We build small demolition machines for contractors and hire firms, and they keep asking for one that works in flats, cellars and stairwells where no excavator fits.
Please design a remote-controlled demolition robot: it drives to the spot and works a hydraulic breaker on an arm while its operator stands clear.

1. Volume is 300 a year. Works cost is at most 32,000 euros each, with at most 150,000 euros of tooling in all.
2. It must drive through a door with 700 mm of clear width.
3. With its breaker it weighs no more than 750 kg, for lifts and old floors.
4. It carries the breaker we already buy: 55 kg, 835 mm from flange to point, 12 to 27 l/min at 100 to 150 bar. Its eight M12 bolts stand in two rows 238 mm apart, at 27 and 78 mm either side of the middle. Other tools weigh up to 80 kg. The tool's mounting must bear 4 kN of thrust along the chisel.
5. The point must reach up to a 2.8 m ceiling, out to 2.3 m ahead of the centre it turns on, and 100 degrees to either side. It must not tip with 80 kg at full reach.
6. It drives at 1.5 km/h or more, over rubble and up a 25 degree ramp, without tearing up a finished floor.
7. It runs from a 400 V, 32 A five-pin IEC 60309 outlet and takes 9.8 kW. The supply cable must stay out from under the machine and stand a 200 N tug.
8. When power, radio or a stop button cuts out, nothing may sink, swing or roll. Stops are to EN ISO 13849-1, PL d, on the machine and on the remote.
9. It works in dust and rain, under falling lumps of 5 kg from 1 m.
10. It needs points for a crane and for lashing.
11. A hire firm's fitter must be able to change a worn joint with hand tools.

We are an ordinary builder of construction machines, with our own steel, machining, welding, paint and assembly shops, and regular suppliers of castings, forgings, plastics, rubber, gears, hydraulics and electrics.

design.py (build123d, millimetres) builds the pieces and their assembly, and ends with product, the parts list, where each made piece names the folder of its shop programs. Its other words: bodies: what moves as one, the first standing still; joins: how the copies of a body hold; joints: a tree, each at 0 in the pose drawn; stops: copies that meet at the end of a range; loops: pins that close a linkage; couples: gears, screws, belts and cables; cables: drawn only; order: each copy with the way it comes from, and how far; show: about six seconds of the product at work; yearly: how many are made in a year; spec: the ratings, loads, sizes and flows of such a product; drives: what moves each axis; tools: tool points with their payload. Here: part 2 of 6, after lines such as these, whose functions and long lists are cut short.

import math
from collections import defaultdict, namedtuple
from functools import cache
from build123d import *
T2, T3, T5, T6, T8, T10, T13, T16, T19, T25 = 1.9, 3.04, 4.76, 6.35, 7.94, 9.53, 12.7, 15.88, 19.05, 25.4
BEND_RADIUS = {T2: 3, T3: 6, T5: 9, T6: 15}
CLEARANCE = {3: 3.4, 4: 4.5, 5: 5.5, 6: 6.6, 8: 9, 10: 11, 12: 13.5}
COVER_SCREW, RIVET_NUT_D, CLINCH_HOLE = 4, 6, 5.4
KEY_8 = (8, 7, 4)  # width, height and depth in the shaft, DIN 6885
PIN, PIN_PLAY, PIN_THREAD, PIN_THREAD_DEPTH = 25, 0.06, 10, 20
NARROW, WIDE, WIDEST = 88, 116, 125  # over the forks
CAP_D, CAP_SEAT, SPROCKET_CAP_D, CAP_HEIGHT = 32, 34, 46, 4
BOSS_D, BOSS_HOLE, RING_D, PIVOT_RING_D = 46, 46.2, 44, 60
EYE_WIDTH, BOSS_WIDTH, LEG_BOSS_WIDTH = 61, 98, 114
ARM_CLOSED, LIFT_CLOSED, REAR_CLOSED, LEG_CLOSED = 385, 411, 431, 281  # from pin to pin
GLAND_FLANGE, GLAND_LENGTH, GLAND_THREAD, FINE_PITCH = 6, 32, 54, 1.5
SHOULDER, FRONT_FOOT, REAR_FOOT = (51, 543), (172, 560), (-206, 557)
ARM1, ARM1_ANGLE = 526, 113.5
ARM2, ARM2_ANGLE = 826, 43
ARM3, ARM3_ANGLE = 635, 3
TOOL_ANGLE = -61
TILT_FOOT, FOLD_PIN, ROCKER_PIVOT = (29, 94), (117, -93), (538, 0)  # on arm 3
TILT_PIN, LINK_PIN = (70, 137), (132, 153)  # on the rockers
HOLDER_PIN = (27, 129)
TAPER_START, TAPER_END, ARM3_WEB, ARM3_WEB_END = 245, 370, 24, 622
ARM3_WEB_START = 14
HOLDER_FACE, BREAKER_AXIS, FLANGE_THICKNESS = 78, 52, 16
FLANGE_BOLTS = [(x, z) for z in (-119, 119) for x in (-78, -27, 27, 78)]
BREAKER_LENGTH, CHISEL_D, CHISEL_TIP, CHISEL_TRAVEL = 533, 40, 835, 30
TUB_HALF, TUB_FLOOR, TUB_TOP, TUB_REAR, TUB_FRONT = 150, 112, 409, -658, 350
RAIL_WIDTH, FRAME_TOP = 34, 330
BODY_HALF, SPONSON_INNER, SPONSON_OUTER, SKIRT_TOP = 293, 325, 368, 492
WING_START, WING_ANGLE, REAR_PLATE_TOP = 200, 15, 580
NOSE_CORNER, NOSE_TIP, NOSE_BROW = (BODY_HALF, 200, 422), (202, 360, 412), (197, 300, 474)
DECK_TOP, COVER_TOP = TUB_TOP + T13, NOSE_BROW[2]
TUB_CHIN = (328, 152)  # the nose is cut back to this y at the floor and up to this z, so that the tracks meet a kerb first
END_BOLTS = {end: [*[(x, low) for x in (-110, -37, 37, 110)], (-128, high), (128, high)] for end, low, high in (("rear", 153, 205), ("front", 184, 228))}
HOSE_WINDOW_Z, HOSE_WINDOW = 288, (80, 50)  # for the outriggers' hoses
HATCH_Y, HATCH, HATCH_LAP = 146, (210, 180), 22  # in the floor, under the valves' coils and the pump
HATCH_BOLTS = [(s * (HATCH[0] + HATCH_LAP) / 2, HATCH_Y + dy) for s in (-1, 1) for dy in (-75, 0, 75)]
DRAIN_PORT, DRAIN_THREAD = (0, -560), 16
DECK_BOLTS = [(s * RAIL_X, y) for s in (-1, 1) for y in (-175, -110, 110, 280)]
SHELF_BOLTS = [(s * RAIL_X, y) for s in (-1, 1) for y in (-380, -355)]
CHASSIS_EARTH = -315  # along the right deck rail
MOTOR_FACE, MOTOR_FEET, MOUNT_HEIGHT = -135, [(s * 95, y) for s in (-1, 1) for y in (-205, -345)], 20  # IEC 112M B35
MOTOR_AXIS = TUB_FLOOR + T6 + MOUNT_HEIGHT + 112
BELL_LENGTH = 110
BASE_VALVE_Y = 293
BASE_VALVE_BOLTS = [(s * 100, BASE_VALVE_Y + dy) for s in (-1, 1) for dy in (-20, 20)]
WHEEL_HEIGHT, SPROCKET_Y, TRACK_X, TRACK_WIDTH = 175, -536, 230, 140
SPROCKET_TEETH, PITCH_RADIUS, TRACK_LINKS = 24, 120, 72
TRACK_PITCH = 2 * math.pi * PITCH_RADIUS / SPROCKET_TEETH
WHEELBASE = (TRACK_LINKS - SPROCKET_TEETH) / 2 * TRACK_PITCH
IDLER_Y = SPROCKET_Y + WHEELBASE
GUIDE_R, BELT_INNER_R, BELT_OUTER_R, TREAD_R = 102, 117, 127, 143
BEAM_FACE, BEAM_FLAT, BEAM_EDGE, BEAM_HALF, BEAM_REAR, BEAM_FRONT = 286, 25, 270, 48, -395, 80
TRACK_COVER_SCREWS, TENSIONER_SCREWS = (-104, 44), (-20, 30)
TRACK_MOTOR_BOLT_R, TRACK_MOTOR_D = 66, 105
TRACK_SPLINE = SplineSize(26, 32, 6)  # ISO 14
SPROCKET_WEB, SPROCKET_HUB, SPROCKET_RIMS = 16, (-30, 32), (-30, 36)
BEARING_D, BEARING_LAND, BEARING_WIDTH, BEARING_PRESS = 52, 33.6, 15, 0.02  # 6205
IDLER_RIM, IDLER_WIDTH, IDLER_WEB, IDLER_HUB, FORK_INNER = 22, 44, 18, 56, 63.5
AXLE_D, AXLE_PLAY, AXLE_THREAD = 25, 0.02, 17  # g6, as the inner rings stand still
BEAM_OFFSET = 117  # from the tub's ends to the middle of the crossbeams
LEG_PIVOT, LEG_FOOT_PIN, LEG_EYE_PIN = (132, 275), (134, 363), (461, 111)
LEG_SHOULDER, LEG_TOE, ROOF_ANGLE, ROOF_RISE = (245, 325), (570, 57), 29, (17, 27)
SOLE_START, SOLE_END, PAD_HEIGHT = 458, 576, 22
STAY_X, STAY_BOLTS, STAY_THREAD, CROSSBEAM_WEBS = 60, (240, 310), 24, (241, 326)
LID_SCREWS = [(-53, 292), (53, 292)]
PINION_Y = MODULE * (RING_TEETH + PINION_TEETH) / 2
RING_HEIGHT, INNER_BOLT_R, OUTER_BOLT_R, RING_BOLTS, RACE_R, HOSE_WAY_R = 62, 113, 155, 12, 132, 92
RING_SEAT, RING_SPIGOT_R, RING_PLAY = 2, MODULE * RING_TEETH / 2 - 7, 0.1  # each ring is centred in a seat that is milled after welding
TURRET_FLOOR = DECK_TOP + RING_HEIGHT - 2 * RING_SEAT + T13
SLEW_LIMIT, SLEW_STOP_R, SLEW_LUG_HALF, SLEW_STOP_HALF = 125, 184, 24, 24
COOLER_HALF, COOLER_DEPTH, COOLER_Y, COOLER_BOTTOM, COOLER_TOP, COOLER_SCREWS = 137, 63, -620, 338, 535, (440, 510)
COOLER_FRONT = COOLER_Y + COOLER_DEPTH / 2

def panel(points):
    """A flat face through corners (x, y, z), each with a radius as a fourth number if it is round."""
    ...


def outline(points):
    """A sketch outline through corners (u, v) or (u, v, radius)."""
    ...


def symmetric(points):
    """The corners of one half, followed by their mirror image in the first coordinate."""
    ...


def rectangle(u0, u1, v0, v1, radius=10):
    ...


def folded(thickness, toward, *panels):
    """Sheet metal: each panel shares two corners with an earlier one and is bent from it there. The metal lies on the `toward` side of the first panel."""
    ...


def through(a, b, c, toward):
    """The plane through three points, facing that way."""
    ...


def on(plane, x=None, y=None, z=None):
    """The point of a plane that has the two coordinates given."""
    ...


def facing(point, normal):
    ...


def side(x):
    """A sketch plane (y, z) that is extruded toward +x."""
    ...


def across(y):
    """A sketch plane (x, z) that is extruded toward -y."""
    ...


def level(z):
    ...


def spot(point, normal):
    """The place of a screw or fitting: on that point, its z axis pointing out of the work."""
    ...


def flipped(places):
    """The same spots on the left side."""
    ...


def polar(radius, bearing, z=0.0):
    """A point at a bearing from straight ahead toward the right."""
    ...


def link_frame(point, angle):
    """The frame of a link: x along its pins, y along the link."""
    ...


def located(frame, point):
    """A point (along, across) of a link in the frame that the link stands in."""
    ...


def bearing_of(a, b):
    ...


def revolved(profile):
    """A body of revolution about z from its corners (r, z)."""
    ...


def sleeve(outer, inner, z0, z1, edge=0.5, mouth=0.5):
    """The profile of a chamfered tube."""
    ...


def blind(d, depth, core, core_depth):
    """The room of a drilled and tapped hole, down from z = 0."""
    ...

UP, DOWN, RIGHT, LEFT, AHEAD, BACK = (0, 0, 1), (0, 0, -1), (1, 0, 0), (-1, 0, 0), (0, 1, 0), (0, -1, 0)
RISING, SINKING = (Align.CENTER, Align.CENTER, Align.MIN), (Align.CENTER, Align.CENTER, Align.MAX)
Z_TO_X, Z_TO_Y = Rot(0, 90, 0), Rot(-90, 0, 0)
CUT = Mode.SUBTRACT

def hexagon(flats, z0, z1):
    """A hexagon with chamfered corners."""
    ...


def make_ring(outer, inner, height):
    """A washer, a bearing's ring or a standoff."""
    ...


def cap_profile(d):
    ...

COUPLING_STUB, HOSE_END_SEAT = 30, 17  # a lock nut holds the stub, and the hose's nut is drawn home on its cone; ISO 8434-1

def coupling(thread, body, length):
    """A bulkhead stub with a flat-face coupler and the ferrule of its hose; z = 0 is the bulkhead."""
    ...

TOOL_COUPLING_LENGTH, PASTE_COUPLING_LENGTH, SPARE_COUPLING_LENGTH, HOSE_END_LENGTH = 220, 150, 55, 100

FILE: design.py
@cache
def make_paste_coupling():
    return coupling(14, 24, PASTE_COUPLING_LENGTH)


@cache
def make_spare_coupling():
    with BuildPart() as part:
        add(hexagon(19, 0, 8))
        add(revolved([(0, -COUPLING_STUB), (7, -COUPLING_STUB), (7, 10), (11, 12), (11, SPARE_COUPLING_LENGTH - 3), (8, SPARE_COUPLING_LENGTH), (0, SPARE_COUPLING_LENGTH)]))
    return part.part


@cache
def make_hose_end(thread):
    """A swivel nut with its crimped ferrule."""
    t = thread / 2
    with BuildPart() as part:
        add(hexagon(thread + 5, 0, 20))
        add(revolved([(0, 0), (t, 0), (t, 26), (t - 2, 28), (t - 2, 48), (t + 1.5, 50), (t + 1.5, HOSE_END_LENGTH), (0, HOSE_END_LENGTH)]))
        add(hexagon(thread + 1, 32, 42))
        Cylinder(t, HOSE_END_SEAT, align=RISING, mode=CUT)
    return part.part


# ======== Arm 3, rockers, link and tool holder

ROOT_X, TIP_X = NARROW / 2 - T6, EYE_WIDTH / 2 - T6


@cache
def make_arm3_right_side():
    start, end = [(ROOT_X, TAPER_START, 34), (ROOT_X, TAPER_START, -39)], [(TIP_X, TAPER_END, 33), (TIP_X, TAPER_END, -36)]
    root = [(168, -42, 30), (142, -124, 26), (88, -122, 24), (62, -38, 40), (-34, -30, 28), (-14, 135, 8), (52, 133, 22), (100, 36, 60)]
    with BuildPart() as part:
        add(folded(T6, RIGHT, [*start, *[(ROOT_X, *p) for p in root]], [*start, *end[::-1]], [*end, (TIP_X, ARM3 + 31, -31, 30), (TIP_X, ARM3 + 31, 31, 30)]))
        for x, d, points in ((ROOT_X, PIN, (TILT_FOOT, FOLD_PIN)), (ROOT_X, BOSS_HOLE, [(0, 0)]), (TIP_X, BOSS_HOLE, (ROCKER_PIVOT, (ARM3, 0)))):
            with BuildSketch(side(x)):
                with Locations(*points):
                    Circle(d / 2)
            extrude(amount=T6, mode=CUT)
    return part.part


@cache
def make_arm3_left_side():
    return mirror(make_arm3_right_side(), Plane.YZ)


@cache
def make_arm3_web():
    """It closes the box from the knuckle's boss, past both cylinders' lugs and over the rockers' boss, to the wrist's."""
    with BuildPart() as part:
        with BuildSketch():
            add(outline(symmetric([(ROOT_X, ARM3_WEB_START), (ROOT_X, TAPER_START, 15), (TIP_X, TAPER_END, 21), (TIP_X, ARM3_WEB_END)])))
            with Locations((0, ROCKER_PIVOT[0])):
                Circle(8, mode=CUT)  # for the grease gun
        extrude(amount=T6)
    return part.part


ARM3_BACK = link_frame((-11, 102), 83)


@cache
def make_arm3_back():
    with BuildPart() as part:
        with BuildSketch():
            Rectangle(2 * ROOT_X, 56)
        extrude(amount=T5)
    return part.part


@cache
def make_rocker():
    with BuildPart() as part:
        with BuildSketch(side(0)):
            add(outline([(-36, -29, 27), (-6, 70, 150), (44, 166, 36), (158, 185, 26), (166, 130, 24), (102, 100, 50), (50, 50, 70), (32, -29, 27)]))
            with Locations((0, 0), TILT_PIN, LINK_PIN):
                Circle(PIN / 2, mode=CUT)
        extrude(amount=T13)
    return part.part


ARM1_FRAME = link_frame(SHOULDER, ARM1_ANGLE)
ARM2_FRAME = link_frame(located(ARM1_FRAME, (ARM1, 0)), ARM2_ANGLE)
ARM3_FRAME = link_frame(located(ARM2_FRAME, (ARM2, 0)), ARM3_ANGLE)
ROCKER_FRAME = ARM3_FRAME * Pos(0, *ROCKER_PIVOT)
TOOL_FRAME = link_frame(located(ARM3_FRAME, (ARM3, 0)), TOOL_ANGLE)
LINK_ENDS = located(ROCKER_FRAME, LINK_PIN), located(TOOL_FRAME, HOLDER_PIN)
LINK, LINK_FRAME = math.dist(*LINK_ENDS), link_frame(LINK_ENDS[0], bearing_of(*LINK_ENDS))
BREAKER_FRAME = TOOL_FRAME * Pos(0, HOLDER_FACE + T16, BREAKER_AXIS)


@cache
def make_link_plate():
    with BuildPart() as part:
        with BuildSketch(side(0)):
            add(outline([(-30, -29, 28), (-30, 36, 28), (LINK / 2, 8, 90), (LINK + 30, 36, 28), (LINK + 30, -29, 28), (LINK / 2, -33, 200)]))
            with Locations((0, 0), (LINK, 0)):
                Circle(BOSS_HOLE / 2, mode=CUT)
        extrude(amount=T8)
    return part.part


@cache
def make_holder_ear():
    with BuildPart() as part:
        with BuildSketch(side(0)):
            add(outline([(HOLDER_FACE, -42), (-34, -30, 29), (-28, 34, 29), (10, 70, 35), (-8, 160, 29), (50, 162, 20), (HOLDER_FACE, 152), (HOLDER_FACE, 112), (42, 85, 14), (34, 25, 14), (HOLDER_FACE, 5)]))
            with Locations((0, 0), HOLDER_PIN):
                Circle(PIN / 2, mode=CUT)
        extrude(amount=T13)
    return part.part


def holder_plate_blank():
    """In the breaker's frame, with guard loops for the hoses and two horns to set the arm down on."""
    with BuildPart() as part:
        with BuildSketch(across(0)):
            add(outline(symmetric([(132, 140, 12), (132, 98, 10), (112, 84, 8), (138, 58, 15), (138, -72, 15), (100, -108, 10), (100, -198, 5), (80, -198, 5), (62, -140, 10)])))
            RectangleRounded(80, 180, 15, mode=CUT)
            with Locations((-98, -6), (98, -6)):
                RectangleRounded(48, 118, 16, mode=CUT)
            with Locations((-110, 119), (110, 119)):
                Circle(8, mode=CUT)
        extrude(amount=T16)
    return part.part


@cache
def make_holder_plate():
    with BuildPart() as part:
        add(holder_plate_blank())
        with Locations(*[spot((x, 0, z), AHEAD) for x, z in FLANGE_BOLTS]):
            Hole(CLEARANCE[12] / 2, T16)
    return part.part


# ======== Breaker, a bought unit: y runs from its flange to the chisel

ACCUMULATOR = spot((0, 143, -127), DOWN)
PortThread = namedtuple("PortThread", "d pitch stud depth")
OIL_THREAD, PASTE_THREAD = PortThread(20.955, 1.814, 14, 16), PortThread(12, FINE_PITCH, 10, 12)  # G1/2, ISO 1179, and M12x1.5
OIL_PORTS, PASTE_PORT = [spot((x, 102, z), BACK) for x, z in ((-84, -10), (84, 26))], spot((84, 102, -10), BACK)
BREAKER_PORTS = [*[(place, OIL_THREAD) for place in OIL_PORTS], (PASTE_PORT, PASTE_THREAD)]
BREAKER_SCREWS = [*[ACCUMULATOR * Rot(0, 0, 40 * k) * Pos(0, 54, 0) for k in range(9)], *[spot((s * 103, y, z), (s, 0, 0)) for s in (-1, 1) for y, z in ((128, 28), (150, -10))], spot((-14, 262, -66), DOWN)]
RETAINERS = [spot((s * 30, 450, -86), DOWN) for s in (-1, 1)]
CHISEL_BUSH_D, CHISEL_SHANK, SCREW_SUNK = 76, 150, 5


@cache
def make_breaker_body():
    with BuildPart() as part:
        for y, width, depth, corner in ((FLANGE_THICKNESS, 128, 196, 40), (45, 120, 142, 40), (110, 116, 124, 42), (230, 106, 114, 38), (422, 96, 100, 24)):
            with BuildSketch(across(y)):
                RectangleRounded(width, depth, corner)
        loft(ruled=True)
        with BuildSketch(side(0)):
            add(outline([(236, 60), (300, 47, 150), (422, 42), (422, 60)]))  # a flat, with a rib on it
        extrude(amount=60, both=True, mode=CUT)
        with Locations(spot((0, 422, 31), BACK)):
            add(revolved([(0, 0), (21, 0), (21, 100, 20), (0, 100)]))
        with BuildSketch(across(FLANGE_THICKNESS)):
            add(outline(symmetric([(92, 136, 8), (92, 100, 8), (68, 70, 20), (68, -70, 20), (92, -100, 8), (92, -136, 8)])))
            with Locations(*FLANGE_BOLTS):
                Circle(CLEARANCE[12] / 2, mode=CUT)
        extrude(amount=FLANGE_THICKNESS)
        with BuildPart(mode=Mode.PRIVATE) as nose:
            with BuildSketch(side(0)):
                add(outline([(420, 55), (BREAKER_LENGTH, 55), (BREAKER_LENGTH, -58), (500, -58), (472, -86), (420, -86)]))
            extrude(amount=55, both=True)
            fillet(nose.edges(), 6)
        with BuildPart(mode=Mode.PRIVATE) as ports:
            with BuildSketch(side(0)):
                add(outline([(102, -32), (102, 48), (130, 48), (200, 5), (200, -15), (150, -32)]))
            extrude(amount=103, both=True)
            fillet(ports.edges(), 6)
        add([nose.part, ports.part])
        with Locations(ACCUMULATOR):
            add(revolved([(0, 0), (66, 0, 3), (66, -14), (76, -14, 4), (76, -60), (56, -100), (0, -100)]))
        add(Solid.revolve(panel([(0, ACCUMULATOR.position.Y + r, ACCUMULATOR.position.Z + z) for r, z in ((70, -4), (80, -4), (80, 40), (70, 40))]), 90, ACCUMULATOR.z_axis).rotate(ACCUMULATOR.z_axis, -45))  # guard lip
        with Locations(BREAKER_SCREWS[-1]):
            Cylinder(15, 30, align=SINKING)
        for place, size in BREAKER_PORTS:
            with Locations(place):
                Hole(size.d / 2, size.depth)
        with Locations(*BREAKER_SCREWS):
            CounterBoreHole(8 / 2, 7, SCREW_SUNK, SCREW_SUNK + 15)
        with Locations(*RETAINERS):
            Hole(11, 141)
        with Locations(spot((0, 448, -86), DOWN), *[spot((s * 55, 438, -70), (s, 0, 0)) for s in (-1, 1)]):
            Hole(6, 8)  # for the retainers' plungers
        with Locations(*[ACCUMULATOR * Rot(0, 0, 40 * k + 20) * Pos(0, 52, 0) for k in (1, 2, 5, 7)]):
            Hole(3, 10)
        with Locations(spot((0, BREAKER_LENGTH, 0), AHEAD)):
            CounterBoreHole(CHISEL_D / 2 - 2, 28, 20, CHISEL_SHANK + CHISEL_TRAVEL)
    return part.part


@cache
def make_breaker_screw():
    with BuildPart() as part:
        Cylinder(13 / 2, 8, align=RISING)
        Cylinder(8 / 2, 12, align=SINKING)
        with BuildSketch(level(8)):
            RegularPolygon(3, 6, major_radius=False)
        extrude(amount=-4, mode=CUT)
    return part.part


@cache
def make_retainer():
    with BuildPart() as part:
        Cylinder(11, 141, align=SINKING)
    return part.part


@cache
def make_chisel_bush():
    with BuildPart() as part:
        add(revolved(sleeve(CHISEL_BUSH_D, CHISEL_D + 0.2, 0, 24, edge=2)))
        add(revolved(sleeve(56, CHISEL_D + 0.2, -20, 2)))
    return part.part


@cache
def make_chisel():
    """z = 0 is the breaker's nose."""
    r, tip = CHISEL_D / 2, CHISEL_TIP - BREAKER_LENGTH
    with BuildPart() as part:
        add(revolved([(0, -CHISEL_SHANK), (r - 2.1, -CHISEL_SHANK), (r - 2.1, CHISEL_TRAVEL + 1), (r, CHISEL_TRAVEL + 1), (r, tip - 45), (3, tip), (0, tip)]))
    return part.part


PORT_FITTING_LENGTH = 78


@cache
def make_port_fitting(size):
    with BuildPart() as part:
        add(revolved([(0, -size.stud), (size.d / 2, -size.stud), (size.d / 2, 0), (13, 0), (13, 5), (9, 5), (9, 32), (11.5, 34), (11.5, PORT_FITTING_LENGTH), (0, PORT_FITTING_LENGTH)]))
        add(hexagon(24, 10, 26))
    return part.part


# ======== Outriggers: x along the pins, y outward

LEG_HALF = WIDEST / 2
LEG_INNER, BEAM_INNER, BACK_INNER = LEG_HALF - T5, NARROW / 2 - T6, NARROW / 2 - T10
LEG_BELLY = ((100, 228), (SOLE_START, 50))
SOLE_MIDDLE, PAD_GRIP, PAD_SQUEEZE = (SOLE_START + SOLE_END) / 2 + 8, 8, 1.5  # the limiter is that much shorter than the rubber under its flange
PAD_BOLTS = [spot((0, SOLE_MIDDLE + dy, PAD_HEIGHT - PAD_GRIP), DOWN) for dy in (-22, 22)]


@cache
def make_leg_shell():
    slope = math.radians(bearing_of(LEG_SHOULDER, LEG_TOE))
    edge = lambda s: [(s * LEG_HALF, *LEG_SHOULDER), (s * LEG_HALF, *LEG_TOE)]
    crest = lambda s: [(s * (LEG_HALF - rise / math.tan(math.radians(ROOF_ANGLE))), y - lean * rise * math.sin(slope), z + rise * math.cos(slope) + (1 - lean) * rise * math.sin(slope) * math.tan(slope))
                       for (y, z), rise, lean in zip((LEG_SHOULDER, LEG_TOE), ROOF_RISE, (1, 0))]
    sole = PAD_HEIGHT + T10
    cheek = [(LEG_TOE[0], sole), (SOLE_START + 20, sole), LEG_BELLY[1], (*LEG_BELLY[0], 20), (80, 285, 40), (125, 328, 36), (168, 316, 20), (192, 292, 22), (228, 292, 22)]
    with BuildPart() as part:
        add(folded(T5, DOWN, [*crest(1), *crest(-1)[::-1]], *[p for s in (-1, 1) for p in ([*crest(s), *edge(s)[::-1]], [*edge(s), *[(s * LEG_HALF, *c) for c in cheek]])]))
        with BuildSketch(side(0)):
            with Locations(LEG_PIVOT):
                Circle(PIN / 2)
            with Locations(LEG_EYE_PIN):
                Circle(CAP_SEAT / 2)  # the pin's cap is sunk in it
            with Locations((139, 222), (283, 151)):
                Circle(5 / 2)  # drain holes
        extrude(amount=WIDEST, both=True, mode=CUT)
    return part.part


LEG_BELLY_FRAME = link_frame(LEG_BELLY[0], bearing_of(*LEG_BELLY))


@cache
def make_leg_belly():
    with BuildPart() as part:
        with BuildSketch():
            add(outline(symmetric([(LEG_INNER, 50), (LEG_INNER, math.dist(*LEG_BELLY) - 6)])))
            with Locations((0, 355)):
                RectangleRounded(56, 56, 12, mode=CUT)  # for the grease gun
        extrude(amount=T5)
    return part.part


LEG_CRANK, LEG_REACH = math.dist(LEG_PIVOT, LEG_FOOT_PIN), math.dist(LEG_PIVOT, LEG_EYE_PIN)
LEG_FOLD = bearing_of(LEG_PIVOT, LEG_FOOT_PIN) - bearing_of(LEG_PIVOT, LEG_EYE_PIN) - math.degrees(math.acos((LEG_CRANK ** 2 + LEG_REACH ** 2 - LEG_CLOSED ** 2) / (2 * LEG_CRANK * LEG_REACH)))
EAR_EDGE = (165, 393), (162, 315)  # of the crossbeam


@cache
def make_leg_stop():
    """It stands on the belly, and meets the crossbeam's ear as the cylinder closes, so that a short cylinder cannot pull the leg over dead centre."""
    belly = link_frame(LEG_PIVOT, LEG_FOLD) * Pos(0, -LEG_PIVOT[0], -LEG_PIVOT[1]) * LEG_BELLY_FRAME
    low, high = (located(belly.inverse(), [a + (b - a) * t for a, b in zip(*EAR_EDGE)]) for t in (0.62, 0.42))
    with BuildPart() as part:
        with BuildSketch(side(-T10 / 2)):
            add(outline([(low[0] - 14, T5), low, high, (high[0] + 14, T5)]))
        extrude(amount=T10)
    return part.part


@cache
def make_sole_plate():
    with BuildPart() as part:
        with BuildSketch(level(PAD_HEIGHT)):
            add(outline(symmetric([(LEG_HALF + 2, SOLE_START + 8, 6), (LEG_HALF + 2, SOLE_END, 6)])))
            with Locations(*[(0, place.position.Y) for place in PAD_BOLTS]):
                Circle(8 / 2, mode=CUT)
        extrude(amount=T10)
    return part.part


def pad_blank():
    with BuildPart() as part:
        for z, start, edge in ((0, SOLE_START + 30, 1), (PAD_HEIGHT, SOLE_START + 8, 0)):
            with BuildSketch(level(z)):
                add(outline(symmetric([(LEG_HALF + 2 - edge, start, 6), (LEG_HALF + 2 - edge, SOLE_END - edge, 6)])))
        loft()
    return part.part


@cache
def make_foot_pad():
    with BuildPart() as part:
        add(pad_blank())
        with Locations(*PAD_BOLTS):
            add(revolved([(0, 15), (13.2, 15), (12.5, 0), (5.9, 0), (5.7, -PAD_GRIP), (0, -PAD_GRIP)]), mode=CUT)
    return part.part


CROSSBEAM_OUTLINE = symmetric([(98, 335, 8), (106, 393, 26), (*EAR_EDGE[0], 29), (*EAR_EDGE[1], 60), (172, 237, 36)])
CROSSBEAM_HOLES = (LEG_PIVOT, BOSS_HOLE), (LEG_FOOT_PIN, PIN)


@cache
def make_crossbeam_plate():
    with BuildPart() as part:
        with BuildSketch(across(0)):
            add(outline(CROSSBEAM_OUTLINE))
            for point, d in (*CROSSBEAM_HOLES, (LID_SCREWS[1], 6)):
                with Locations(*symmetric([point])):
                    Circle(d / 2, mode=CUT)
            with Locations((0, 288)):
                RectangleRounded(84, 60, 10, mode=CUT)
            with Locations(*symmetric([(78, 324)])):
                SlotOverall(20, 6.5, mode=CUT)
        extrude(amount=T6)
    return part.part


@cache
def make_crossbeam_back():
    """It takes both legs' loads into the stays, so it is thicker than the outer plate, and is open only for the hoses."""
    with BuildPart() as part:
        with BuildSketch(across(0)):
            add(outline(CROSSBEAM_OUTLINE))
            for point, d in CROSSBEAM_HOLES:
                with Locations(*symmetric([point])):
                    Circle(d / 2, mode=CUT)
            with Locations((0, HOSE_WINDOW_Z)):
                SlotOverall(*HOSE_WINDOW, mode=CUT)
        extrude(amount=T10)
    return part.part


@cache
def make_crossbeam_web():
    with BuildPart() as part:
        with BuildSketch():
            with Locations((0, (BACK_INNER - BEAM_INNER) / 2)):
                Rectangle(110, BACK_INNER + BEAM_INNER)
        extrude(amount=T6)
    return part.part


@cache
def make_hose_cover():
    """It stands on the front crossbeam, over the way of the outriggers' hoses; y runs toward the tub."""
    foot = CROSSBEAM_WEBS[1] + T6
    section = [(-24, foot), (-4, foot), (44, 380), (BEAM_OFFSET - 20, 380)]
    with BuildPart() as part:
        add(folded(T3, UP, *[symmetric([(36, *a), (36, *b)]) for a, b in zip(section, section[1:])]))
    return part.part


@cache
def make_crossbeam_lid():
    with BuildPart() as part:
        with BuildSketch(across(0)):
            with Locations((0, 286)):
                RectangleRounded(132, 80, 10)
            with Locations(*LID_SCREWS):
                Circle(CLEARANCE[6] / 2, mode=CUT)
        extrude(amount=T3)
    return part.part


STAY_LENGTH = BEAM_OFFSET - T6 - NARROW / 2
STAY_THREADS = [spot((0, STAY_LENGTH, z), AHEAD) for z in STAY_BOLTS]
STAY_HOLES = [(s * STAY_X, z) for s in (-1, 1) for z in STAY_BOLTS]


@cache
def make_crossbeam_stay():
    """y = 0 is the crossbeam's inner face. It is bolted through the end plate to the tub's bulkhead."""
    with BuildPart() as part:
        with BuildSketch(side(0)):
            add(outline([(0, 243), (0, 328), (STAY_LENGTH, 328), (STAY_LENGTH, 215)]))
            with Locations((STAY_LENGTH / 2, sum(STAY_BOLTS) / 2)):
                Circle(13, mode=CUT)  # lashing eye
        extrude(amount=T19 / 2, both=True)
        with Locations(*STAY_THREADS):
            add(blind(10, STAY_THREAD, 8.5, STAY_THREAD + 4), mode=CUT)
    return part.part


# ======== Chassis

TUB_INNER = TUB_HALF - T6
TRACK_MOTOR_BOLTS = [polar(TRACK_MOTOR_BOLT_R, 45 + 90 * k)[:2] for k in range(4)]
TUB_WINDOWS, TUB_WINDOW_Z = [(-510, 110), (-230, 160), (240, 150)], 364  # middle and length; for hoses and cooling air


@cache
def make_tub_side():
    with BuildPart() as part:
        with BuildSketch(side(0)):
            add(outline([(TUB_REAR, TUB_FLOOR), (TUB_CHIN[0], TUB_FLOOR), (TUB_FRONT, TUB_CHIN[1], BEND_RADIUS[T6] + 5), (TUB_FRONT, TUB_TOP), (TUB_REAR, TUB_TOP)]))
            with Locations((SPROCKET_Y, WHEEL_HEIGHT)):
                Circle(TRACK_MOTOR_D / 2 + 0.5, mode=CUT)
            for y, length in TUB_WINDOWS:
                with Locations((y, TUB_WINDOW_Z)):
                    RectangleRounded(length, 52, 15, mode=CUT)
        extrude(amount=T6)
    return part.part


@cache
def make_tub_floor():
    with BuildPart() as part:
        with BuildSketch(level(TUB_FLOOR)):
            add(outline(symmetric([(TUB_INNER, TUB_REAR), (TUB_INNER, TUB_CHIN[0])])))
            for points, d in ((MOTOR_FEET, CLEARANCE[10]), (BASE_VALVE_BOLTS, CLEARANCE[8]), (HATCH_BOLTS, 8), ([DRAIN_PORT], DRAIN_THREAD), ([(0, -60)], 24)):  # the last lets water out
                with Locations(*points):
                    Circle(d / 2, mode=CUT)
            with Locations((0, HATCH_Y)):
                RectangleRounded(*HATCH, 25, mode=CUT)
        extrude(amount=T6)
    return part.part


@cache
def make_belly_hatch():
    with BuildPart() as part:
        with BuildSketch(level(TUB_FLOOR)):
            with Locations((0, HATCH_Y)):
                RectangleRounded(*[size + 2 * HATCH_LAP for size in HATCH], 20)
            with Locations(*HATCH_BOLTS):
                Circle(CLEARANCE[8] / 2, mode=CUT)
        extrude(amount=-T5)
    return part.part

def end_holes(y, end, bolt_hole):
    """The bolt holes of an end plate or of the bulkhead behind it, and the way for the outriggers' hoses."""
    with BuildSketch(across(y)) as holes:
        for points, d in ((END_BOLTS[end], bolt_hole), (STAY_HOLES, CLEARANCE[10])):
            with Locations(*points):
                Circle(d / 2)
        with Locations((0, HOSE_WINDOW_Z)):
            RectangleRounded(*HOSE_WINDOW, 12)
    return holes.sketch


def bulkhead(end, bottom):
    """It takes the outriggers' load into the tub's sides."""
    with BuildPart() as part:
        with BuildSketch(across(0)):
            add(outline(symmetric([(TUB_INNER, bottom), (TUB_INNER, FRAME_TOP)])))
        extrude(amount=T13)
        extrude(end_holes(0, end, 10), amount=T13, mode=CUT)
    return part.part


@cache
def make_end_frame():
    return bulkhead("rear", TUB_FLOOR + T6)


@cache
def make_front_frame():
    return bulkhead("front", TUB_CHIN[1] + 10)


@cache
def make_deck_rail():
    """x = 0 is the line of its bolts."""
    with BuildPart() as part:
        with BuildSketch(level(TUB_TOP)):
            add(outline(symmetric([(RAIL_WIDTH / 2, -560), (RAIL_WIDTH / 2, 330)])))
            with Locations(*[(0, y) for x, y in DECK_BOLTS + SHELF_BOLTS if x > 0]):
                Circle(10 / 2, mode=CUT)
            with Locations((0, CHASSIS_EARTH)):
                Circle(6 / 2, mode=CUT)
        extrude(amount=-T13)
    return part.part


INNER_RING_BOLTS = [polar(INNER_BOLT_R, 360 * k / RING_BOLTS)[:2] for k in range(RING_BOLTS)]
OUTER_RING_BOLTS = [polar(OUTER_BOLT_R, 360 * k / RING_BOLTS)[:2] for k in range(RING_BOLTS)]
SAE_A_PILOT, SAE_A_BOLTS = 82.55, 106.4  # SAE J744 A, two bolts
SLEW_MOTOR_BOLTS = [(s * SAE_A_BOLTS / 2, PINION_Y) for s in (-1, 1)]


def slew_deck_blank(pilot):
    with BuildPart() as part:
        with BuildSketch(level(TUB_TOP)):
            add(outline(symmetric([(TUB_HALF + RAIL_WIDTH, -198, 12), (TUB_HALF + RAIL_WIDTH, 298, 12)])))
            for points, d in (([(0, 0)], 2 * HOSE_WAY_R), ([(0, PINION_Y)], pilot), (INNER_RING_BOLTS, CLEARANCE[12]), (DECK_BOLTS, CLEARANCE[10]), (SLEW_MOTOR_BOLTS, 10)):
                with Locations(*points):
                    Circle(d / 2, mode=CUT)
        extrude(amount=T13)
    return part.part


SLEW_PILOT = SAE_A_PILOT + 0.05


@cache
def make_slew_deck():
    """The ring's seat and the motor's pilot are cut in one set-up, and so set the gears' mesh."""
    with BuildPart() as part:
        add(slew_deck_blank(SLEW_PILOT))
        with Locations((0, 0, DECK_TOP)):
            Hole(RACE_R, RING_SEAT)
    return part.part


def stop_plate(half, low, high):
    """A plate that stands ahead of the slew axis, just outside the ring's teeth."""
    with BuildPart() as part:
        with BuildSketch(across(SLEW_STOP_R + T19)):
            add(outline(symmetric([(half, low), (half, high)])))
        extrude(amount=T19)
    return part.part


@cache
def make_slew_stop():
    """Welded on the deck; the turret's lug meets it before the hoses through the ring come taut."""
    return stop_plate(SLEW_STOP_HALF, DECK_TOP, DECK_TOP + 34)


@cache
def make_slew_lug():
    return stop_plate(SLEW_LUG_HALF, DECK_TOP + 14, TURRET_FLOOR - T13)


POST_HEIGHT, POST_D = COVER_TOP - T2 - DECK_TOP, 16


@cache
def make_cover_post():
    with BuildPart() as part:
        Cylinder(POST_D / 2, POST_HEIGHT, align=SINKING)
        add(blind(6, 13, 5, 16), mode=CUT)
    return part.part


WING = facing((WING_START, TUB_REAR, 0), polar(1, 180 - WING_ANGLE))  # the inner face of the rear plate's right wing
NOSE_SIDE = through(NOSE_CORNER, NOSE_TIP, (*NOSE_TIP[:2], 0), AHEAD)
NOSE_TOP = through(NOSE_CORNER, NOSE_TIP, NOSE_BROW, UP)
WING_BOLTS = [spot(on(WING.offset(T6), x=272, z=z), WING.z_dir) for z in (394, 448)]
SKIRT_BOLTS = [*[spot((BODY_HALF + T2, y, z), RIGHT) for y, z in ((-590, 481), (-311, 470), (91, 430))], spot(on(NOSE_SIDE.offset(T2), y=318, z=372), NOSE_SIDE.z_dir)]
UNDERSIDE = through((TUB_HALF, 0, SPONSON_INNER), (BODY_HALF, 0, SPONSON_OUTER), (BODY_HALF, 1, SPONSON_OUTER), UP)
INLET_PLANE, INLET_SIZE = Plane(on(UNDERSIDE, 226, -192), x_dir=AHEAD, z_dir=-UNDERSIDE.z_dir), (328, 112)  # the cooling air comes in here
INLET_HOLES = [(u * 152, v * 44) for u in (-1, 1) for v in (-1, 1)]
INLET_SCREWS = [INLET_PLANE.location * Pos(u, v, T2) for u, v in INLET_HOLES]
SPONSON_BLANK = spot(on(UNDERSIDE, 268, -595), INLET_PLANE.z_dir)  # a blanking screw
TRIM_SCREWS = [spot(on(NOSE_SIDE.offset(T2), y=338, z=z), NOSE_SIDE.z_dir) for z in (359, 397)]
TYPE_PLATE, = flipped([spot(on(WING.offset(T6), x=234, z=411), WING.z_dir)])


@cache
def make_right_sponson():
    rear, front = on(WING, x=BODY_HALF, z=0)[1], NOSE_CORNER[1]
    fold = [(BODY_HALF, rear + 12, SPONSON_OUTER), (BODY_HALF, front - 12, SPONSON_OUTER)]
    under = [*fold, on(UNDERSIDE, 200, TUB_FRONT - 2), on(UNDERSIDE, TUB_HALF + 1, TUB_FRONT - 2), on(UNDERSIDE, TUB_HALF + 1, TUB_REAR + 2), on(UNDERSIDE, WING_START, TUB_REAR + 2)]
    nose, tail = [(BODY_HALF, front, z) for z in (380, 416)], [(BODY_HALF, rear, z) for z in (470, 378)]
    skirt = [*fold, nose[0], nose[1], (BODY_HALF, 135, 468), (BODY_HALF, -286, 468), (BODY_HALF, -298, SKIRT_TOP), (BODY_HALF, rear + 16, SKIRT_TOP), *tail]
    with BuildPart() as part:
        add(folded(T3, UP, under, skirt, [*nose, on(NOSE_SIDE, y=345, z=406), on(NOSE_SIDE, y=345, z=350)], [*tail, on(WING, x=240, z=378), on(WING, x=240, z=470)]))
        with Locations(*[p * Pos(0, 0, -T2) for p in SKIRT_BOLTS]):
            Hole(CLEARANCE[8] / 2, T3)
        with Locations(*TRIM_SCREWS):
            Hole(COVER_SCREW / 2, T2 + T3)
        with Locations(*[p * Pos(0, 0, -T6) for p in WING_BOLTS]):
            Hole(CLEARANCE[10] / 2, T3)
        with BuildSketch(INLET_PLANE):
            RectangleRounded(INLET_SIZE[0] - 48, INLET_SIZE[1] - 24, 8)
        extrude(amount=-T3, mode=CUT)
        with Locations(*INLET_SCREWS, SPONSON_BLANK):
            Hole(6 / 2, T2 + T3)
    return part.part


@cache
def make_inlet_grille():
    with BuildPart() as part:
        with BuildSketch():
            RectangleRounded(*INLET_SIZE, 8)
            with GridLocations(96, 24, 3, 4):
                SlotOverall(84, 12, mode=CUT)
            with Locations(*INLET_HOLES):
                Circle(CLEARANCE[6] / 2, mode=CUT)
        extrude(amount=T2)
    return part.part


@cache
def make_left_sponson():
    return mirror(make_right_sponson(), Plane.YZ)


@cache
def make_rear_plate():
    fold = lambda s: [(s * WING_START, TUB_REAR, z) for z in (335, 473)]
    wing = lambda s: [(s * p[0], *p[1:]) for p in [*fold(1)[::-1], (*on(WING, x=296, z=368), 10), (*on(WING, x=296, z=473), 10)]]
    half = [(TUB_HALF, TUB_REAR, TUB_FLOOR, 10), (TUB_HALF, TUB_REAR, 320, 10), *fold(1), (172, TUB_REAR, 473, 8), (150, TUB_REAR, REAR_PLATE_TOP, 30)]
    with BuildPart() as part:
        add(folded(T6, BACK, symmetric(half), wing(1), wing(-1)))
        extrude(end_holes(TUB_REAR, "rear", CLEARANCE[10]), amount=T6, mode=CUT)
        with BuildSketch(across(TUB_REAR)):
            for low, high, bottom, top in ((342, 396, 132, 132), (410, 462, 134, 128), (478, 530, 126, 114)):
                add(outline(symmetric([(bottom, low, 6), (top, high, 6)])))
            for s in (-1, 1):
                for x, z, length, lean in ((141, 546, 18, 12), (162, 446, 18, 12), (180, 433, 24, 0), (180, 374, 24, 0)):  # slots for the welding jig
                    with Locations((s * x, z)):
                        RectangleRounded(6.5, length, 1.5, s * lean)
        extrude(amount=T6, mode=CUT)
        with Locations(*WING_BOLTS, *flipped(WING_BOLTS)):
            Hole(CLEARANCE[10] / 2, T6)
    return part.part


@cache
def make_type_plate():
    with BuildPart() as part:
        with BuildSketch():
            RectangleRounded(86, 45, 3)
        extrude(amount=1)
    return part.part


@cache
def make_front_plate():
    fold = (TUB_HALF, TUB_FRONT, TUB_CHIN[1])
    with BuildPart() as part:
        add(folded(T6, AHEAD, symmetric([fold, (TUB_HALF, TUB_FRONT, 400, 10)]), symmetric([fold, (TUB_HALF, TUB_CHIN[0], TUB_FLOOR, 10)])))
        extrude(end_holes(TUB_FRONT + T6, "front", CLEARANCE[10]), amount=T6, mode=CUT)
    return part.part


@cache
def make_grille():
    with BuildPart() as part:
        with BuildSketch(across(TUB_REAR + T2)):
            with Locations((0, 436)):
                Rectangle(2 * COOLER_HALF - 2, 204)
                with GridLocations(28, 16, 9, 12):
                    Rectangle(24, 11, mode=CUT)
        extrude(amount=T2)
    return part.part


@cache
def make_cooler_bracket():
    with BuildPart() as part:
        with BuildSketch(side(0)):
            add(outline([(TUB_REAR, COOLER_SCREWS[0] - 20), (COOLER_Y + 14, COOLER_SCREWS[0] - 20, 8), (COOLER_Y + 14, COOLER_SCREWS[1] + 20, 8), (TUB_REAR, COOLER_SCREWS[1] + 20)]))
            with Locations(*[(COOLER_Y, z) for z in COOLER_SCREWS]):
                Circle(CLEARANCE[6] / 2, mode=CUT)
        extrude(amount=T3)
    return part.part


# ======== Track units: the right one, about the height of the wheels' axes

def belt_place(distance):
    """The frame (x across, y along, z outward) at the wheels' axes, that far round the belt from the top of the sprocket."""
    arc = math.pi * PITCH_RADIUS
    for length, y, turn, step in ((WHEELBASE, SPROCKET_Y, 0, 1), (arc, IDLER_Y, 0, 0), (WHEELBASE, IDLER_Y, -180, -1), (arc, SPROCKET_Y, -180, 0)):
        if distance <= length + 1e-6:
            return Pos(0, y + step * distance, 0) * Rot(turn - (not step) * math.degrees(distance / PITCH_RADIUS), 0, 0)
        distance -= length


@cache
def make_track():
    half, links = TRACK_WIDTH / 2, range(TRACK_LINKS)
    treads = [Solid.extrude(Pos(0, 0, BELT_OUTER_R - 5) * outline([(s * 4, -6), (s * 4, 20), (s * 34, 8), (s * (half - 1), 8), (s * (half - 1), -22), (s * 30, -22)]), (0, 0, TREAD_R - BELT_OUTER_R + 5)) for s in (-1, 1)]
    guide = Solid.make_box(17, 20, BELT_INNER_R - GUIDE_R + 2, Plane((-8.5, -10, GUIDE_R)))
    window = Solid.make_box(20, 19, 13, Plane((-10, -9.5, BELT_INNER_R - 2)))
    with BuildPart() as part:
        with BuildSketch(side(0)):
            with Locations((SPROCKET_Y + WHEELBASE / 2, 0)):
                SlotCenterToCenter(WHEELBASE, 2 * BELT_OUTER_R)
                SlotCenterToCenter(WHEELBASE, 2 * BELT_INNER_R, mode=CUT)
        extrude(amount=half, both=True)
        add([belt_place((k + 0.5) * TRACK_PITCH) * shape for k in links for shape in (treads[k % 2], Pos(-22, 0, 0) * guide, Pos(22, 0, 0) * guide)])
        add([belt_place(k * TRACK_PITCH) * window for k in links], mode=CUT)
    return part.part


def sprocket_teeth(draft):
    tooth = ((110, -7.2), (119, -6), (125, -3), (125, 3), (119, 6), (110, 7.2))
    points = [(Rot(0, 0, 360 * k / SPROCKET_TEETH) * Pos(r - draft, w - math.copysign(draft, w))).position for k in range(SPROCKET_TEETH) for r, w in tooth]
    return Wire.make_polygon(points)


def sprocket_casting():
    face, (back, front) = SPROCKET_WEB / 2, SPROCKET_HUB
    with BuildPart() as part:
        add(Solid.make_loft([Pos(0, 0, -face) * sprocket_teeth(0), Pos(0, 0, face) * sprocket_teeth(0.5)], ruled=True))
        for s, end in zip((-1, 1), SPROCKET_RIMS):  # each rim carries one row of the belt's guide lugs
            add(revolved([(88, 0), (88, s * face), (91, s * (face + 3)), (92, end), (GUIDE_R - 0.6, end), (GUIDE_R, s * face), (GUIDE_R, 0)]))
        add(revolved([(0, back), (29, back), (30, -face), (34, face), (31, face + 3), (30, front), (0, front)]))
        with PolarLocations(0, 3):
            add(Solid.make_loft([Wire.make_polygon([(20, -w, z), (94, -w + 3, z), (94, w - 3, z), (20, w, z)]) for z, w in ((face - 1, 12), (26, 9))], ruled=True))
    return part.part


def splined(spline, z0, z1, play=0.0, flank_play=0.0):
    """The room of a splined bore about z, or, with play, its shaft."""
    with BuildPart() as part:
        with BuildSketch(level(z0)):
            Circle(spline.minor / 2 - play)
            with PolarLocations(0, 3):
                Rectangle(spline.major - 8 * play, spline.width - flank_play)
        extrude(amount=z1 - z0)
    return part.part


@cache
def make_sprocket():
    with BuildPart() as part:
        add(sprocket_casting())
        add(splined(TRACK_SPLINE, *SPROCKET_HUB), mode=CUT)
    return part.part


@cache
def make_sprocket_cap():
    with BuildPart() as part:
        add(revolved(cap_profile(SPROCKET_CAP_D)))
    return part.part


SEAT_R, SEAT_FLOOR, IDLER_BORE = (BEARING_D - BEARING_PRESS) / 2, IDLER_HUB / 2 - BEARING_WIDTH, 46
IDLER_SEAT = [(SEAT_R + 0.5, IDLER_HUB / 2), (SEAT_R, IDLER_HUB / 2 - 0.5), (SEAT_R, SEAT_FLOOR), (IDLER_BORE / 2, SEAT_FLOOR)]


def idler_casting(stock=0.0):
    """stock: on the hub's faces."""
    half = [(0, IDLER_HUB / 2 + stock), (35 - stock / 10, IDLER_HUB / 2 + stock), (35 + (IDLER_HUB - IDLER_WEB) / 20, IDLER_WEB / 2, 5), (82, IDLER_WEB / 2, 5), (87, IDLER_WIDTH / 2), (GUIDE_R - 1.5, IDLER_WIDTH / 2, 1), (GUIDE_R - 1, IDLER_RIM / 2, 2),
            (BELT_INNER_R - 0.4, IDLER_RIM / 2, 2)]
    return revolved([*half, (BELT_INNER_R, 0), *[(r, -z, *radius) for r, z, *radius in reversed(half)]])


@cache
def make_idler():
    """Its two bearings stand far apart, against the side load of steering."""
    with BuildPart() as part:
        add(idler_casting())
        add(revolved([(0, IDLER_HUB / 2), *IDLER_SEAT, *[(r, -z) for r, z in reversed(IDLER_SEAT)], (0, -IDLER_HUB / 2)]), mode=CUT)
    return part.part


@cache
def make_idler_axle():
    r, half = (AXLE_D - AXLE_PLAY) / 2, FORK_INNER / 2
    with BuildPart() as part:
        add(revolved([(0, -half), (r - 0.5, -half), (r, 0.5 - half), (r, half - 0.5), (r - 0.5, half), (0, half)]))
        with Locations(Pos(0, 0, half), Pos(0, 0, -half) * Rot(180, 0, 0)):
            add(blind(10, AXLE_THREAD, 8.5, AXLE_THREAD + 4), mode=CUT)
    return part.part


SPACER_D, SPACER_BORE, SPACER_LENGTH = 32, AXLE_D + 0.2, (FORK_INNER - IDLER_HUB) / 2 - 0.15  # short, so that the fork clamps the axle and not the bearings
DUST_CAP_D, DUST_GAP = 66, 0.6


@cache
def make_idler_spacer():
    """Its flange covers the bearing, and keeps grit off its seal."""
    with BuildPart() as part:
        add(revolved([(SPACER_BORE / 2, 0), (SPACER_D / 2, 0), (SPACER_D / 2, DUST_GAP), (DUST_CAP_D / 2, DUST_GAP), (DUST_CAP_D / 2, SPACER_LENGTH), (SPACER_BORE / 2, SPACER_LENGTH)]))
    return part.part


BEAM_ROOM, FORK_BACK, FORK_TAIL = BEAM_HALF - T6, 75, -40  # the fork slides between the flanges, 28 mm back to take the belt off
FORK_HALF, FORK_PLAY = FORK_INNER / 2 + T6, 0.4


@cache
def make_fork_arm():
    h = BEAM_ROOM - FORK_PLAY
    with BuildPart() as part:
        with BuildSketch(side(0)):
            add(outline([(FORK_TAIL, -h, 5), (120, -h), (IDLER_Y + 30, -26, 22), (IDLER_Y + 30, 26, 22), (120, h), (FORK_TAIL, h, 5)]))
            with Locations((IDLER_Y, 0)):
                Circle(CLEARANCE[10] / 2, mode=CUT)
        extrude(amount=T6)
    return part.part


@cache
def make_fork_bridge():
    with BuildPart() as part:
        with BuildSketch(across(FORK_BACK + T13)):
            Rectangle(FORK_INNER, 2 * BEAM_ROOM - 12)
            Circle(12 / 2, mode=CUT)
        extrude(amount=T13)
    return part.part


@cache
def make_fork_tie():
    """It joins the tails of the fork's arms under the tensioner."""
    with BuildPart() as part:
        with BuildSketch(level(6 - BEAM_ROOM)):
            add(outline(symmetric([(FORK_INNER / 2, FORK_TAIL + 5), (FORK_INNER / 2, FORK_BACK)])))
        extrude(amount=T6)
    return part.part


@cache
def make_fork_guide():
    """A wall between the flanges, on the tub's side of the fork."""
    with BuildPart() as part:
        with BuildSketch(side(TRACK_X - FORK_HALF - FORK_PLAY - T6)):
            Rectangle(2 * BEAM_FRONT, 2 * BEAM_ROOM)
        extrude(amount=T6)
    return part.part


@cache
def make_fork_slide():
    """Welded inside the track beam, on the fork's other side."""
    with BuildPart() as part:
        with BuildSketch(side(BEAM_FACE - T5)):
            add(outline(rectangle(FORK_TAIL - 3, BEAM_FRONT, 5 - BEAM_FLAT, BEAM_FLAT - 5, 4)))
            with Locations((TRACK_COVER_SCREWS[1], 0)):
                Circle(9, mode=CUT)  # over the cover's nut
        extrude(amount=-T13)
    return part.part


TENSIONER_FOOT = 74


@cache
def make_tensioner_stop():
    """Welded under the upper flange; it takes the belt's pull off the tensioner's bolts."""
    with BuildPart() as part:
        with BuildSketch(level(BEAM_ROOM)):
            add(outline(symmetric([(22, (sum(TENSIONER_SCREWS) - TENSIONER_FOOT) / 2 - dy) for dy in (0, 40)])))
        extrude(amount=-T13)
    return part.part


TENSIONER_HOLES = [spot((0, y, BEAM_ROOM), UP) for y in TENSIONER_SCREWS]


@cache
def make_tensioner():
    """Grease, pumped in at its rear, pushes its rod out; drawn as one piece, as set for the belt"""
    with BuildPart() as part:
        with Locations(Pos(0, FORK_BACK, 0) * Z_TO_Y):
            add(revolved([(0, 12), (6, 12), (6, 0), (14, 0), (14, -30), (22, -30), (22, -130), (4, -130), (4, -142), (0, -142)]))
        with Locations((0, sum(TENSIONER_SCREWS) / 2, 0)):
            Box(30, TENSIONER_FOOT, BEAM_ROOM, align=RISING)
        with Locations(*TENSIONER_HOLES):
            Hole(8 / 2, 16)
    return part.part


def beam_facets(x, edge, rear, front, tip, *corner):
    """A face with a chamfer above and below, pointed toward the idler. corner: the radius at the rear end, if that is round."""
    slope = (BEAM_FACE - BEAM_EDGE) / (BEAM_HALF - BEAM_FLAT)
    flat = BEAM_FLAT + (x - BEAM_FACE) * math.tan(math.atan(slope) / 2)
    back = x - slope * (edge - flat)
    return [[(x, rear, -flat), (x, front, -flat), (x, front + tip, 0, 6), (x, front, flat), (x, rear, flat)],
            *[[(x, rear, s * flat), (x, front, s * flat), (back, front - tip, s * edge), (back, rear, s * edge, *corner)] for s in (-1, 1)]]


@cache
def make_track_beam():
    with BuildPart() as part:
        add(folded(T5, LEFT, *beam_facets(BEAM_FACE, BEAM_HALF, BEAM_REAR, 268, 14)))
        with BuildSketch(side(BEAM_FACE)):
            with Locations(*[(y, 0) for y in TRACK_COVER_SCREWS]):
                Circle(CLEARANCE[8] / 2)
            with Locations((-68, 0)):
                RectangleRounded(46, 24, 8)  # for the grease gun
        extrude(amount=-T5, mode=CUT)
        for s in (-1, 1):
            with BuildSketch(Plane((BEAM_EDGE, 0, s * BEAM_HALF), x_dir=(0, -s, 0), z_dir=(BEAM_HALF - BEAM_FLAT, 0, s * (BEAM_FACE - BEAM_EDGE)))):
                with Locations(*[(-s * y, 8) for y in (50, -150, -350)]):
                    SlotOverall(30, 5)  # the flanges are plug-welded through these
            extrude(amount=-T5, mode=CUT)
    return part.part


@cache
def make_beam_flange():
    with BuildPart() as part:
        with BuildSketch():
            add(outline([(TUB_HALF, BEAM_REAR), (BEAM_EDGE - 4, BEAM_REAR), (BEAM_EDGE - 4, BEAM_FRONT), (TUB_HALF, BEAM_FRONT)]))
            with Locations(*[(TRACK_X, y) for y in TENSIONER_SCREWS]):
                Circle(CLEARANCE[8] / 2, mode=CUT)
        extrude(amount=T6)
    return part.part


@cache
def make_track_cover():
    with BuildPart() as part:
        add(folded(T2, RIGHT, *beam_facets(BEAM_FACE, 41, -140, 150, 18, 8)))
        with BuildSketch(side(BEAM_FACE)):
            with Locations(*[(y, 0) for y in TRACK_COVER_SCREWS]):
                Circle(CLEARANCE[8] / 2)
            with Locations((72, 0), (98, 0), (124, 0)):
                add(outline([(0, -21), (11, -21), (29, 0), (11, 21), (0, 21), (18, 0)]))
        extrude(amount=T2, mode=CUT)
    return part.part


@cache
def make_skid():
    with BuildPart() as part:
        with BuildSketch(side(-T19 / 2)):
            add(outline([(-378, -BEAM_HALF), (-365, -85, 20), (45, -85, 20), (58, -BEAM_HALF)]))
        extrude(amount=T19)
    return part.part


@cache
def make_top_guide():
    with BuildPart() as part:
        with BuildSketch(side(-T10 / 2)):
            add(outline([(-310, BEAM_HALF), (-310, 78, 8), (-392, 78, 5), (-392, 100, 10), (-52, 100, 10), (-52, BEAM_HALF)]))
            with Locations((-180, 70)):
                SlotOverall(190, 20, mode=CUT)
        extrude(amount=T10)
    return part.part


@cache
def make_motor_pad():
    with BuildPart() as part:
        with BuildSketch():
            RectangleRounded(124, 124, 12)
            Circle(TRACK_MOTOR_D / 2 + 0.1, mode=CUT)
            with Locations(*TRACK_MOTOR_BOLTS):
                Circle(10 / 2, mode=CUT)
        extrude(amount=T13)
    return part.part


TRACK_MOTOR_FACE = TUB_HALF + T13
SHAFT_SHOULDER, TRACK_MOTOR_LENGTH = TRACK_X + SPROCKET_HUB[0] - TRACK_MOTOR_FACE, 140
SPROCKET_LENGTH = SPROCKET_HUB[1] - SPROCKET_HUB[0]


@cache
def make_track_motor():
    r = TRACK_MOTOR_D / 2
    with BuildPart() as part:
        add(revolved([(0, -TRACK_MOTOR_LENGTH), (r - 4, -TRACK_MOTOR_LENGTH), (r - 1, 3 - TRACK_MOTOR_LENGTH), (r - 1, -20), (r, -20), (r, 12), (42, 12), (38, SHAFT_SHOULDER - 4), (0, SHAFT_SHOULDER - 4)]))
        with BuildSketch():
            RectangleRounded(120, 120, 12)
            with Locations(*TRACK_MOTOR_BOLTS):
                Circle(CLEARANCE[10] / 2, mode=CUT)
        extrude(amount=13)
        with Locations((0, 0, SHAFT_SHOULDER)):
            Hole(20.05, 50)
    return part.part


def splined_shaft(spline, length, collar, collar_length, flank_play=0.04):
    """The shaft of an orbital motor: z = 0 is its shoulder."""
    with BuildPart() as part:
        Cylinder(collar / 2, collar_length, align=SINKING)
        add(splined(spline, 0, length, 0.04, flank_play))
        with Locations((0, 0, length)):
            Hole(10 / 2, 20)
    return part.part


@cache
def make_track_shaft():
    return splined_shaft(TRACK_SPLINE, SPROCKET_LENGTH - 1, 40, 49.9)


# ======== Power unit, bought: z of each runs forward along the motor's axis

MOTOR_LENGTH, MOTOR_R, FLANGE_R, FLANGE_BOLT_R = 325, 108, 125, 107.5
MOTOR_SHAFT, MOTOR_KEY, MOTOR_KEY_START, MOTOR_FOOT = 28, 32, 20, 14
MOTOR_FLANGE_BOLTS = [polar(FLANGE_BOLT_R, 45 + 90 * k)[:2] for k in range(4)]
POWER_FRAME = Pos(0, MOTOR_FACE, MOTOR_AXIS) * Z_TO_Y  # its -y is up
MOTOR_FOOT_HOLES = [spot((x, 112, y - MOTOR_FACE), AHEAD) for x, y in MOTOR_FEET]


@cache
def make_motor():
    with BuildPart() as part:
        add(revolved([(0, 3), (90, 3), (90, 0), (FLANGE_R, 0), (FLANGE_R, -14), (80, -14), (80, -40), (MOTOR_R - 14, -40), (MOTOR_R - 14, -245), (MOTOR_R, -245), (MOTOR_R, -MOTOR_LENGTH, 25), (0, -MOTOR_LENGTH)]))
        with Locations((0, 0, -142)), PolarLocations(MOTOR_R - 10, 24):
            Box(20, 4, 190)
        with BuildSketch(level(-50)):
            add([outline([(s * 114, 112), (s * 114, 112 - MOTOR_FOOT), (s * 74, 112 - MOTOR_FOOT), (s * 74, 50), (s * 60, 50), (s * 60, 112)][::s]) for s in (-1, 1)])  # feet
        extrude(amount=180, dir=DOWN)
        with Locations((0, -118, -130)):
            Box(96, 56, 96)  # terminal box
        with Locations(*[(x, y, 0) for x, y in MOTOR_FLANGE_BOLTS]):
            Hole(14.5 / 2, 14)  # plain holes in flange and feet, IEC 60072
        with Locations(*MOTOR_FOOT_HOLES):
            Hole(12 / 2, MOTOR_FOOT)
        with Locations((0, 0, 3)):
            Hole(15.05, 53)
    return part.part


@cache
def make_motor_shaft():
    width, _, depth = KEY_8
    with BuildPart() as part:
        add(revolved([(0, -49.9), (15, -49.9), (15, 0), (MOTOR_SHAFT / 2, 0), (MOTOR_SHAFT / 2, 59), (MOTOR_SHAFT / 2 - 1, 60), (0, 60)]))
        with Locations((MOTOR_SHAFT / 2 - depth, 0, MOTOR_KEY_START)):
            Box(10, width, MOTOR_KEY, align=(Align.MIN, Align.CENTER, Align.MIN), mode=CUT)
    return part.part


MOUNT_STUD, MOUNT_THREAD = 28, 11


@cache
def make_motor_mount():
    with BuildPart() as part:
        Cylinder(25, MOUNT_HEIGHT, align=SINKING)
        Cylinder(10 / 2, MOUNT_STUD, align=RISING)
        with Locations(spot((0, 0, -MOUNT_HEIGHT), DOWN)):
            Hole(10 / 2, MOUNT_THREAD)
    return part.part


PUMP_BOLTS = [(s * SAE_A_BOLTS / 2, 0) for s in (-1, 1)]


@cache
def make_bell_housing():
    with BuildPart() as part:
        add(revolved([(90.05, 0), (FLANGE_R, 0), (FLANGE_R, 14), (92, 14), (72, BELL_LENGTH), (SAE_A_PILOT / 2 + 0.05, BELL_LENGTH), (SAE_A_PILOT / 2 + 0.05, BELL_LENGTH - 16), (68, BELL_LENGTH - 16), (86, 4), (90.05, 4)]))
        with Locations(*[(x, y, 14) for x, y in MOTOR_FLANGE_BOLTS]):
            Hole(CLEARANCE[12] / 2, 14)
        with Locations(*[(x, y, BELL_LENGTH) for x, y in PUMP_BOLTS]):
            Hole(10 / 2, 16)
    return part.part


PUMP_SHAFT, PUMP_SHAFT_LENGTH = 19.05, 40


@cache
def make_jaw_coupling():
    with BuildPart() as part:
        add(revolved([(14, 18), (28, 18), (28, 48), (32, 48), (32, 72), (28, 72), (28, 100), (PUMP_SHAFT / 2, 100), (PUMP_SHAFT / 2, BELL_LENGTH - PUMP_SHAFT_LENGTH), (0, BELL_LENGTH - PUMP_SHAFT_LENGTH), (0, 60), (14, 60)]))
        with Locations((0, 0, 18)):
            Box(17.3, 8, 42, align=(Align.MIN, Align.CENTER, Align.MIN), mode=CUT)
        with Locations((0, 0, BELL_LENGTH - PUMP_SHAFT_LENGTH)):
            Box(11.8, 4.76, 30, align=(Align.MIN, Align.CENTER, Align.MIN), mode=CUT)
    return part.part


def two_bolt_flange(z):
    with BuildSketch(level(z)) as flange:
        add(outline([(-68, -12, 10), (0, -62, 44), (68, -12, 10), (68, 12, 10), (0, 62, 44), (-68, 12, 10)]))
        with Locations(*PUMP_BOLTS):
            Circle(CLEARANCE[10] / 2, mode=CUT)
    return flange.sketch


PUMP_LENGTH = 150


@cache
def make_pump():
    with BuildPart() as part:
        extrude(two_bolt_flange(0), amount=12)
        add(revolved([(0, -6), (SAE_A_PILOT / 2, -6), (SAE_A_PILOT / 2, 12), (38, 12), (38, 45), (54, 62), (54, 112), (0, 112)]))
        with BuildSketch(level(112)):
            RectangleRounded(112, 108, 14)  # port block
        extrude(amount=PUMP_LENGTH - 112)
        with Locations((0, -70, 105)):
            Box(44, 44, 80)  # load-sensing regulator
        with Locations(spot((0, 0, -6), DOWN)):
            Hole(PUMP_SHAFT / 2 + 0.05, 40)
    return part.part


@cache
def make_pump_shaft():
    with BuildPart() as part:
        with Locations((0, 0, -PUMP_SHAFT_LENGTH)):
            Cylinder(PUMP_SHAFT / 2, PUMP_SHAFT_LENGTH + 33.9, align=RISING)
            Box(11.6, 4.76, 26, align=(Align.MIN, Align.CENTER, Align.MIN))
    return part.part


BASE_VALVE_TOP = 250


@cache
def make_base_valve():
    floor = TUB_FLOOR + T6
    with BuildPart() as part:
        with Locations((0, BASE_VALVE_Y, floor)):
            Box(228, 64, BASE_VALVE_TOP - floor - 8, align=RISING)
            with GridLocations(31, 0, 7, 1):
                Box(28, 66, BASE_VALVE_TOP - floor, align=RISING)
        with Locations(*[spot((31 * k, BASE_VALVE_Y - 33, z), BACK) for k in range(-3, 4) for z in (145, 185)]):
            Cylinder(13, 45, align=RISING)  # solenoids
        with Locations(*[spot((x, y, floor), DOWN) for x, y in BASE_VALVE_BOLTS]):
            Hole(8 / 2, 16)
    return part.part


@cache
def make_cooler():
    with BuildPart() as part:
        with Locations((0, COOLER_Y, COOLER_BOTTOM)):
            Box(2 * COOLER_HALF, COOLER_DEPTH, COOLER_TOP - COOLER_BOTTOM, align=RISING)
        with Locations(*[spot((s * COOLER_HALF, COOLER_Y, z), (s, 0, 0)) for s in (-1, 1) for z in COOLER_SCREWS]):
            Hole(6 / 2, 12)
        with Locations(*[(0, COOLER_Y, COOLER_BOTTOM + 14 + 12 * k) for k in range(15)]):
            Box(2 * COOLER_HALF - 80, COOLER_DEPTH, 7, mode=CUT)
        with Locations(*FAN_SCREWS):
            Hole(4 / 2, 20)
    return part.part


FAN_Z, FAN_R, FAN_DEPTH = (COOLER_BOTTOM + COOLER_TOP) / 2, 94, 34
FAN_SCREWS = [spot((s * 104, COOLER_FRONT + 4, FAN_Z + dz), AHEAD) for s in (-1, 1) for dz in (-45, 45)]


@cache
def make_fan():
    with BuildPart() as part:
        with BuildSketch(across(COOLER_FRONT + 4)):
            with Locations((0, FAN_Z)):
                RectangleRounded(224, 2 * FAN_R, 30)
                Circle(FAN_R - 4, mode=CUT)
        extrude(amount=4)
        with Locations(spot((0, COOLER_FRONT, FAN_Z), AHEAD)):
            add(make_ring(2 * FAN_R, 2 * FAN_R - 8, FAN_DEPTH))
            with Locations((0, 0, 4)):
                Cylinder(34, FAN_DEPTH - 4, align=RISING)
            with Locations((0, 0, FAN_DEPTH - 2)), PolarLocations(61, 4, 45):
                Box(60, 6, 4)
            with Locations((0, 0, 16)), PolarLocations(58, 7):
                Box(56, 34, 2, rotation=(28, 0, 0))
        with Locations(*FAN_SCREWS):
            Hole(CLEARANCE[4] / 2, 4)
    return part.part
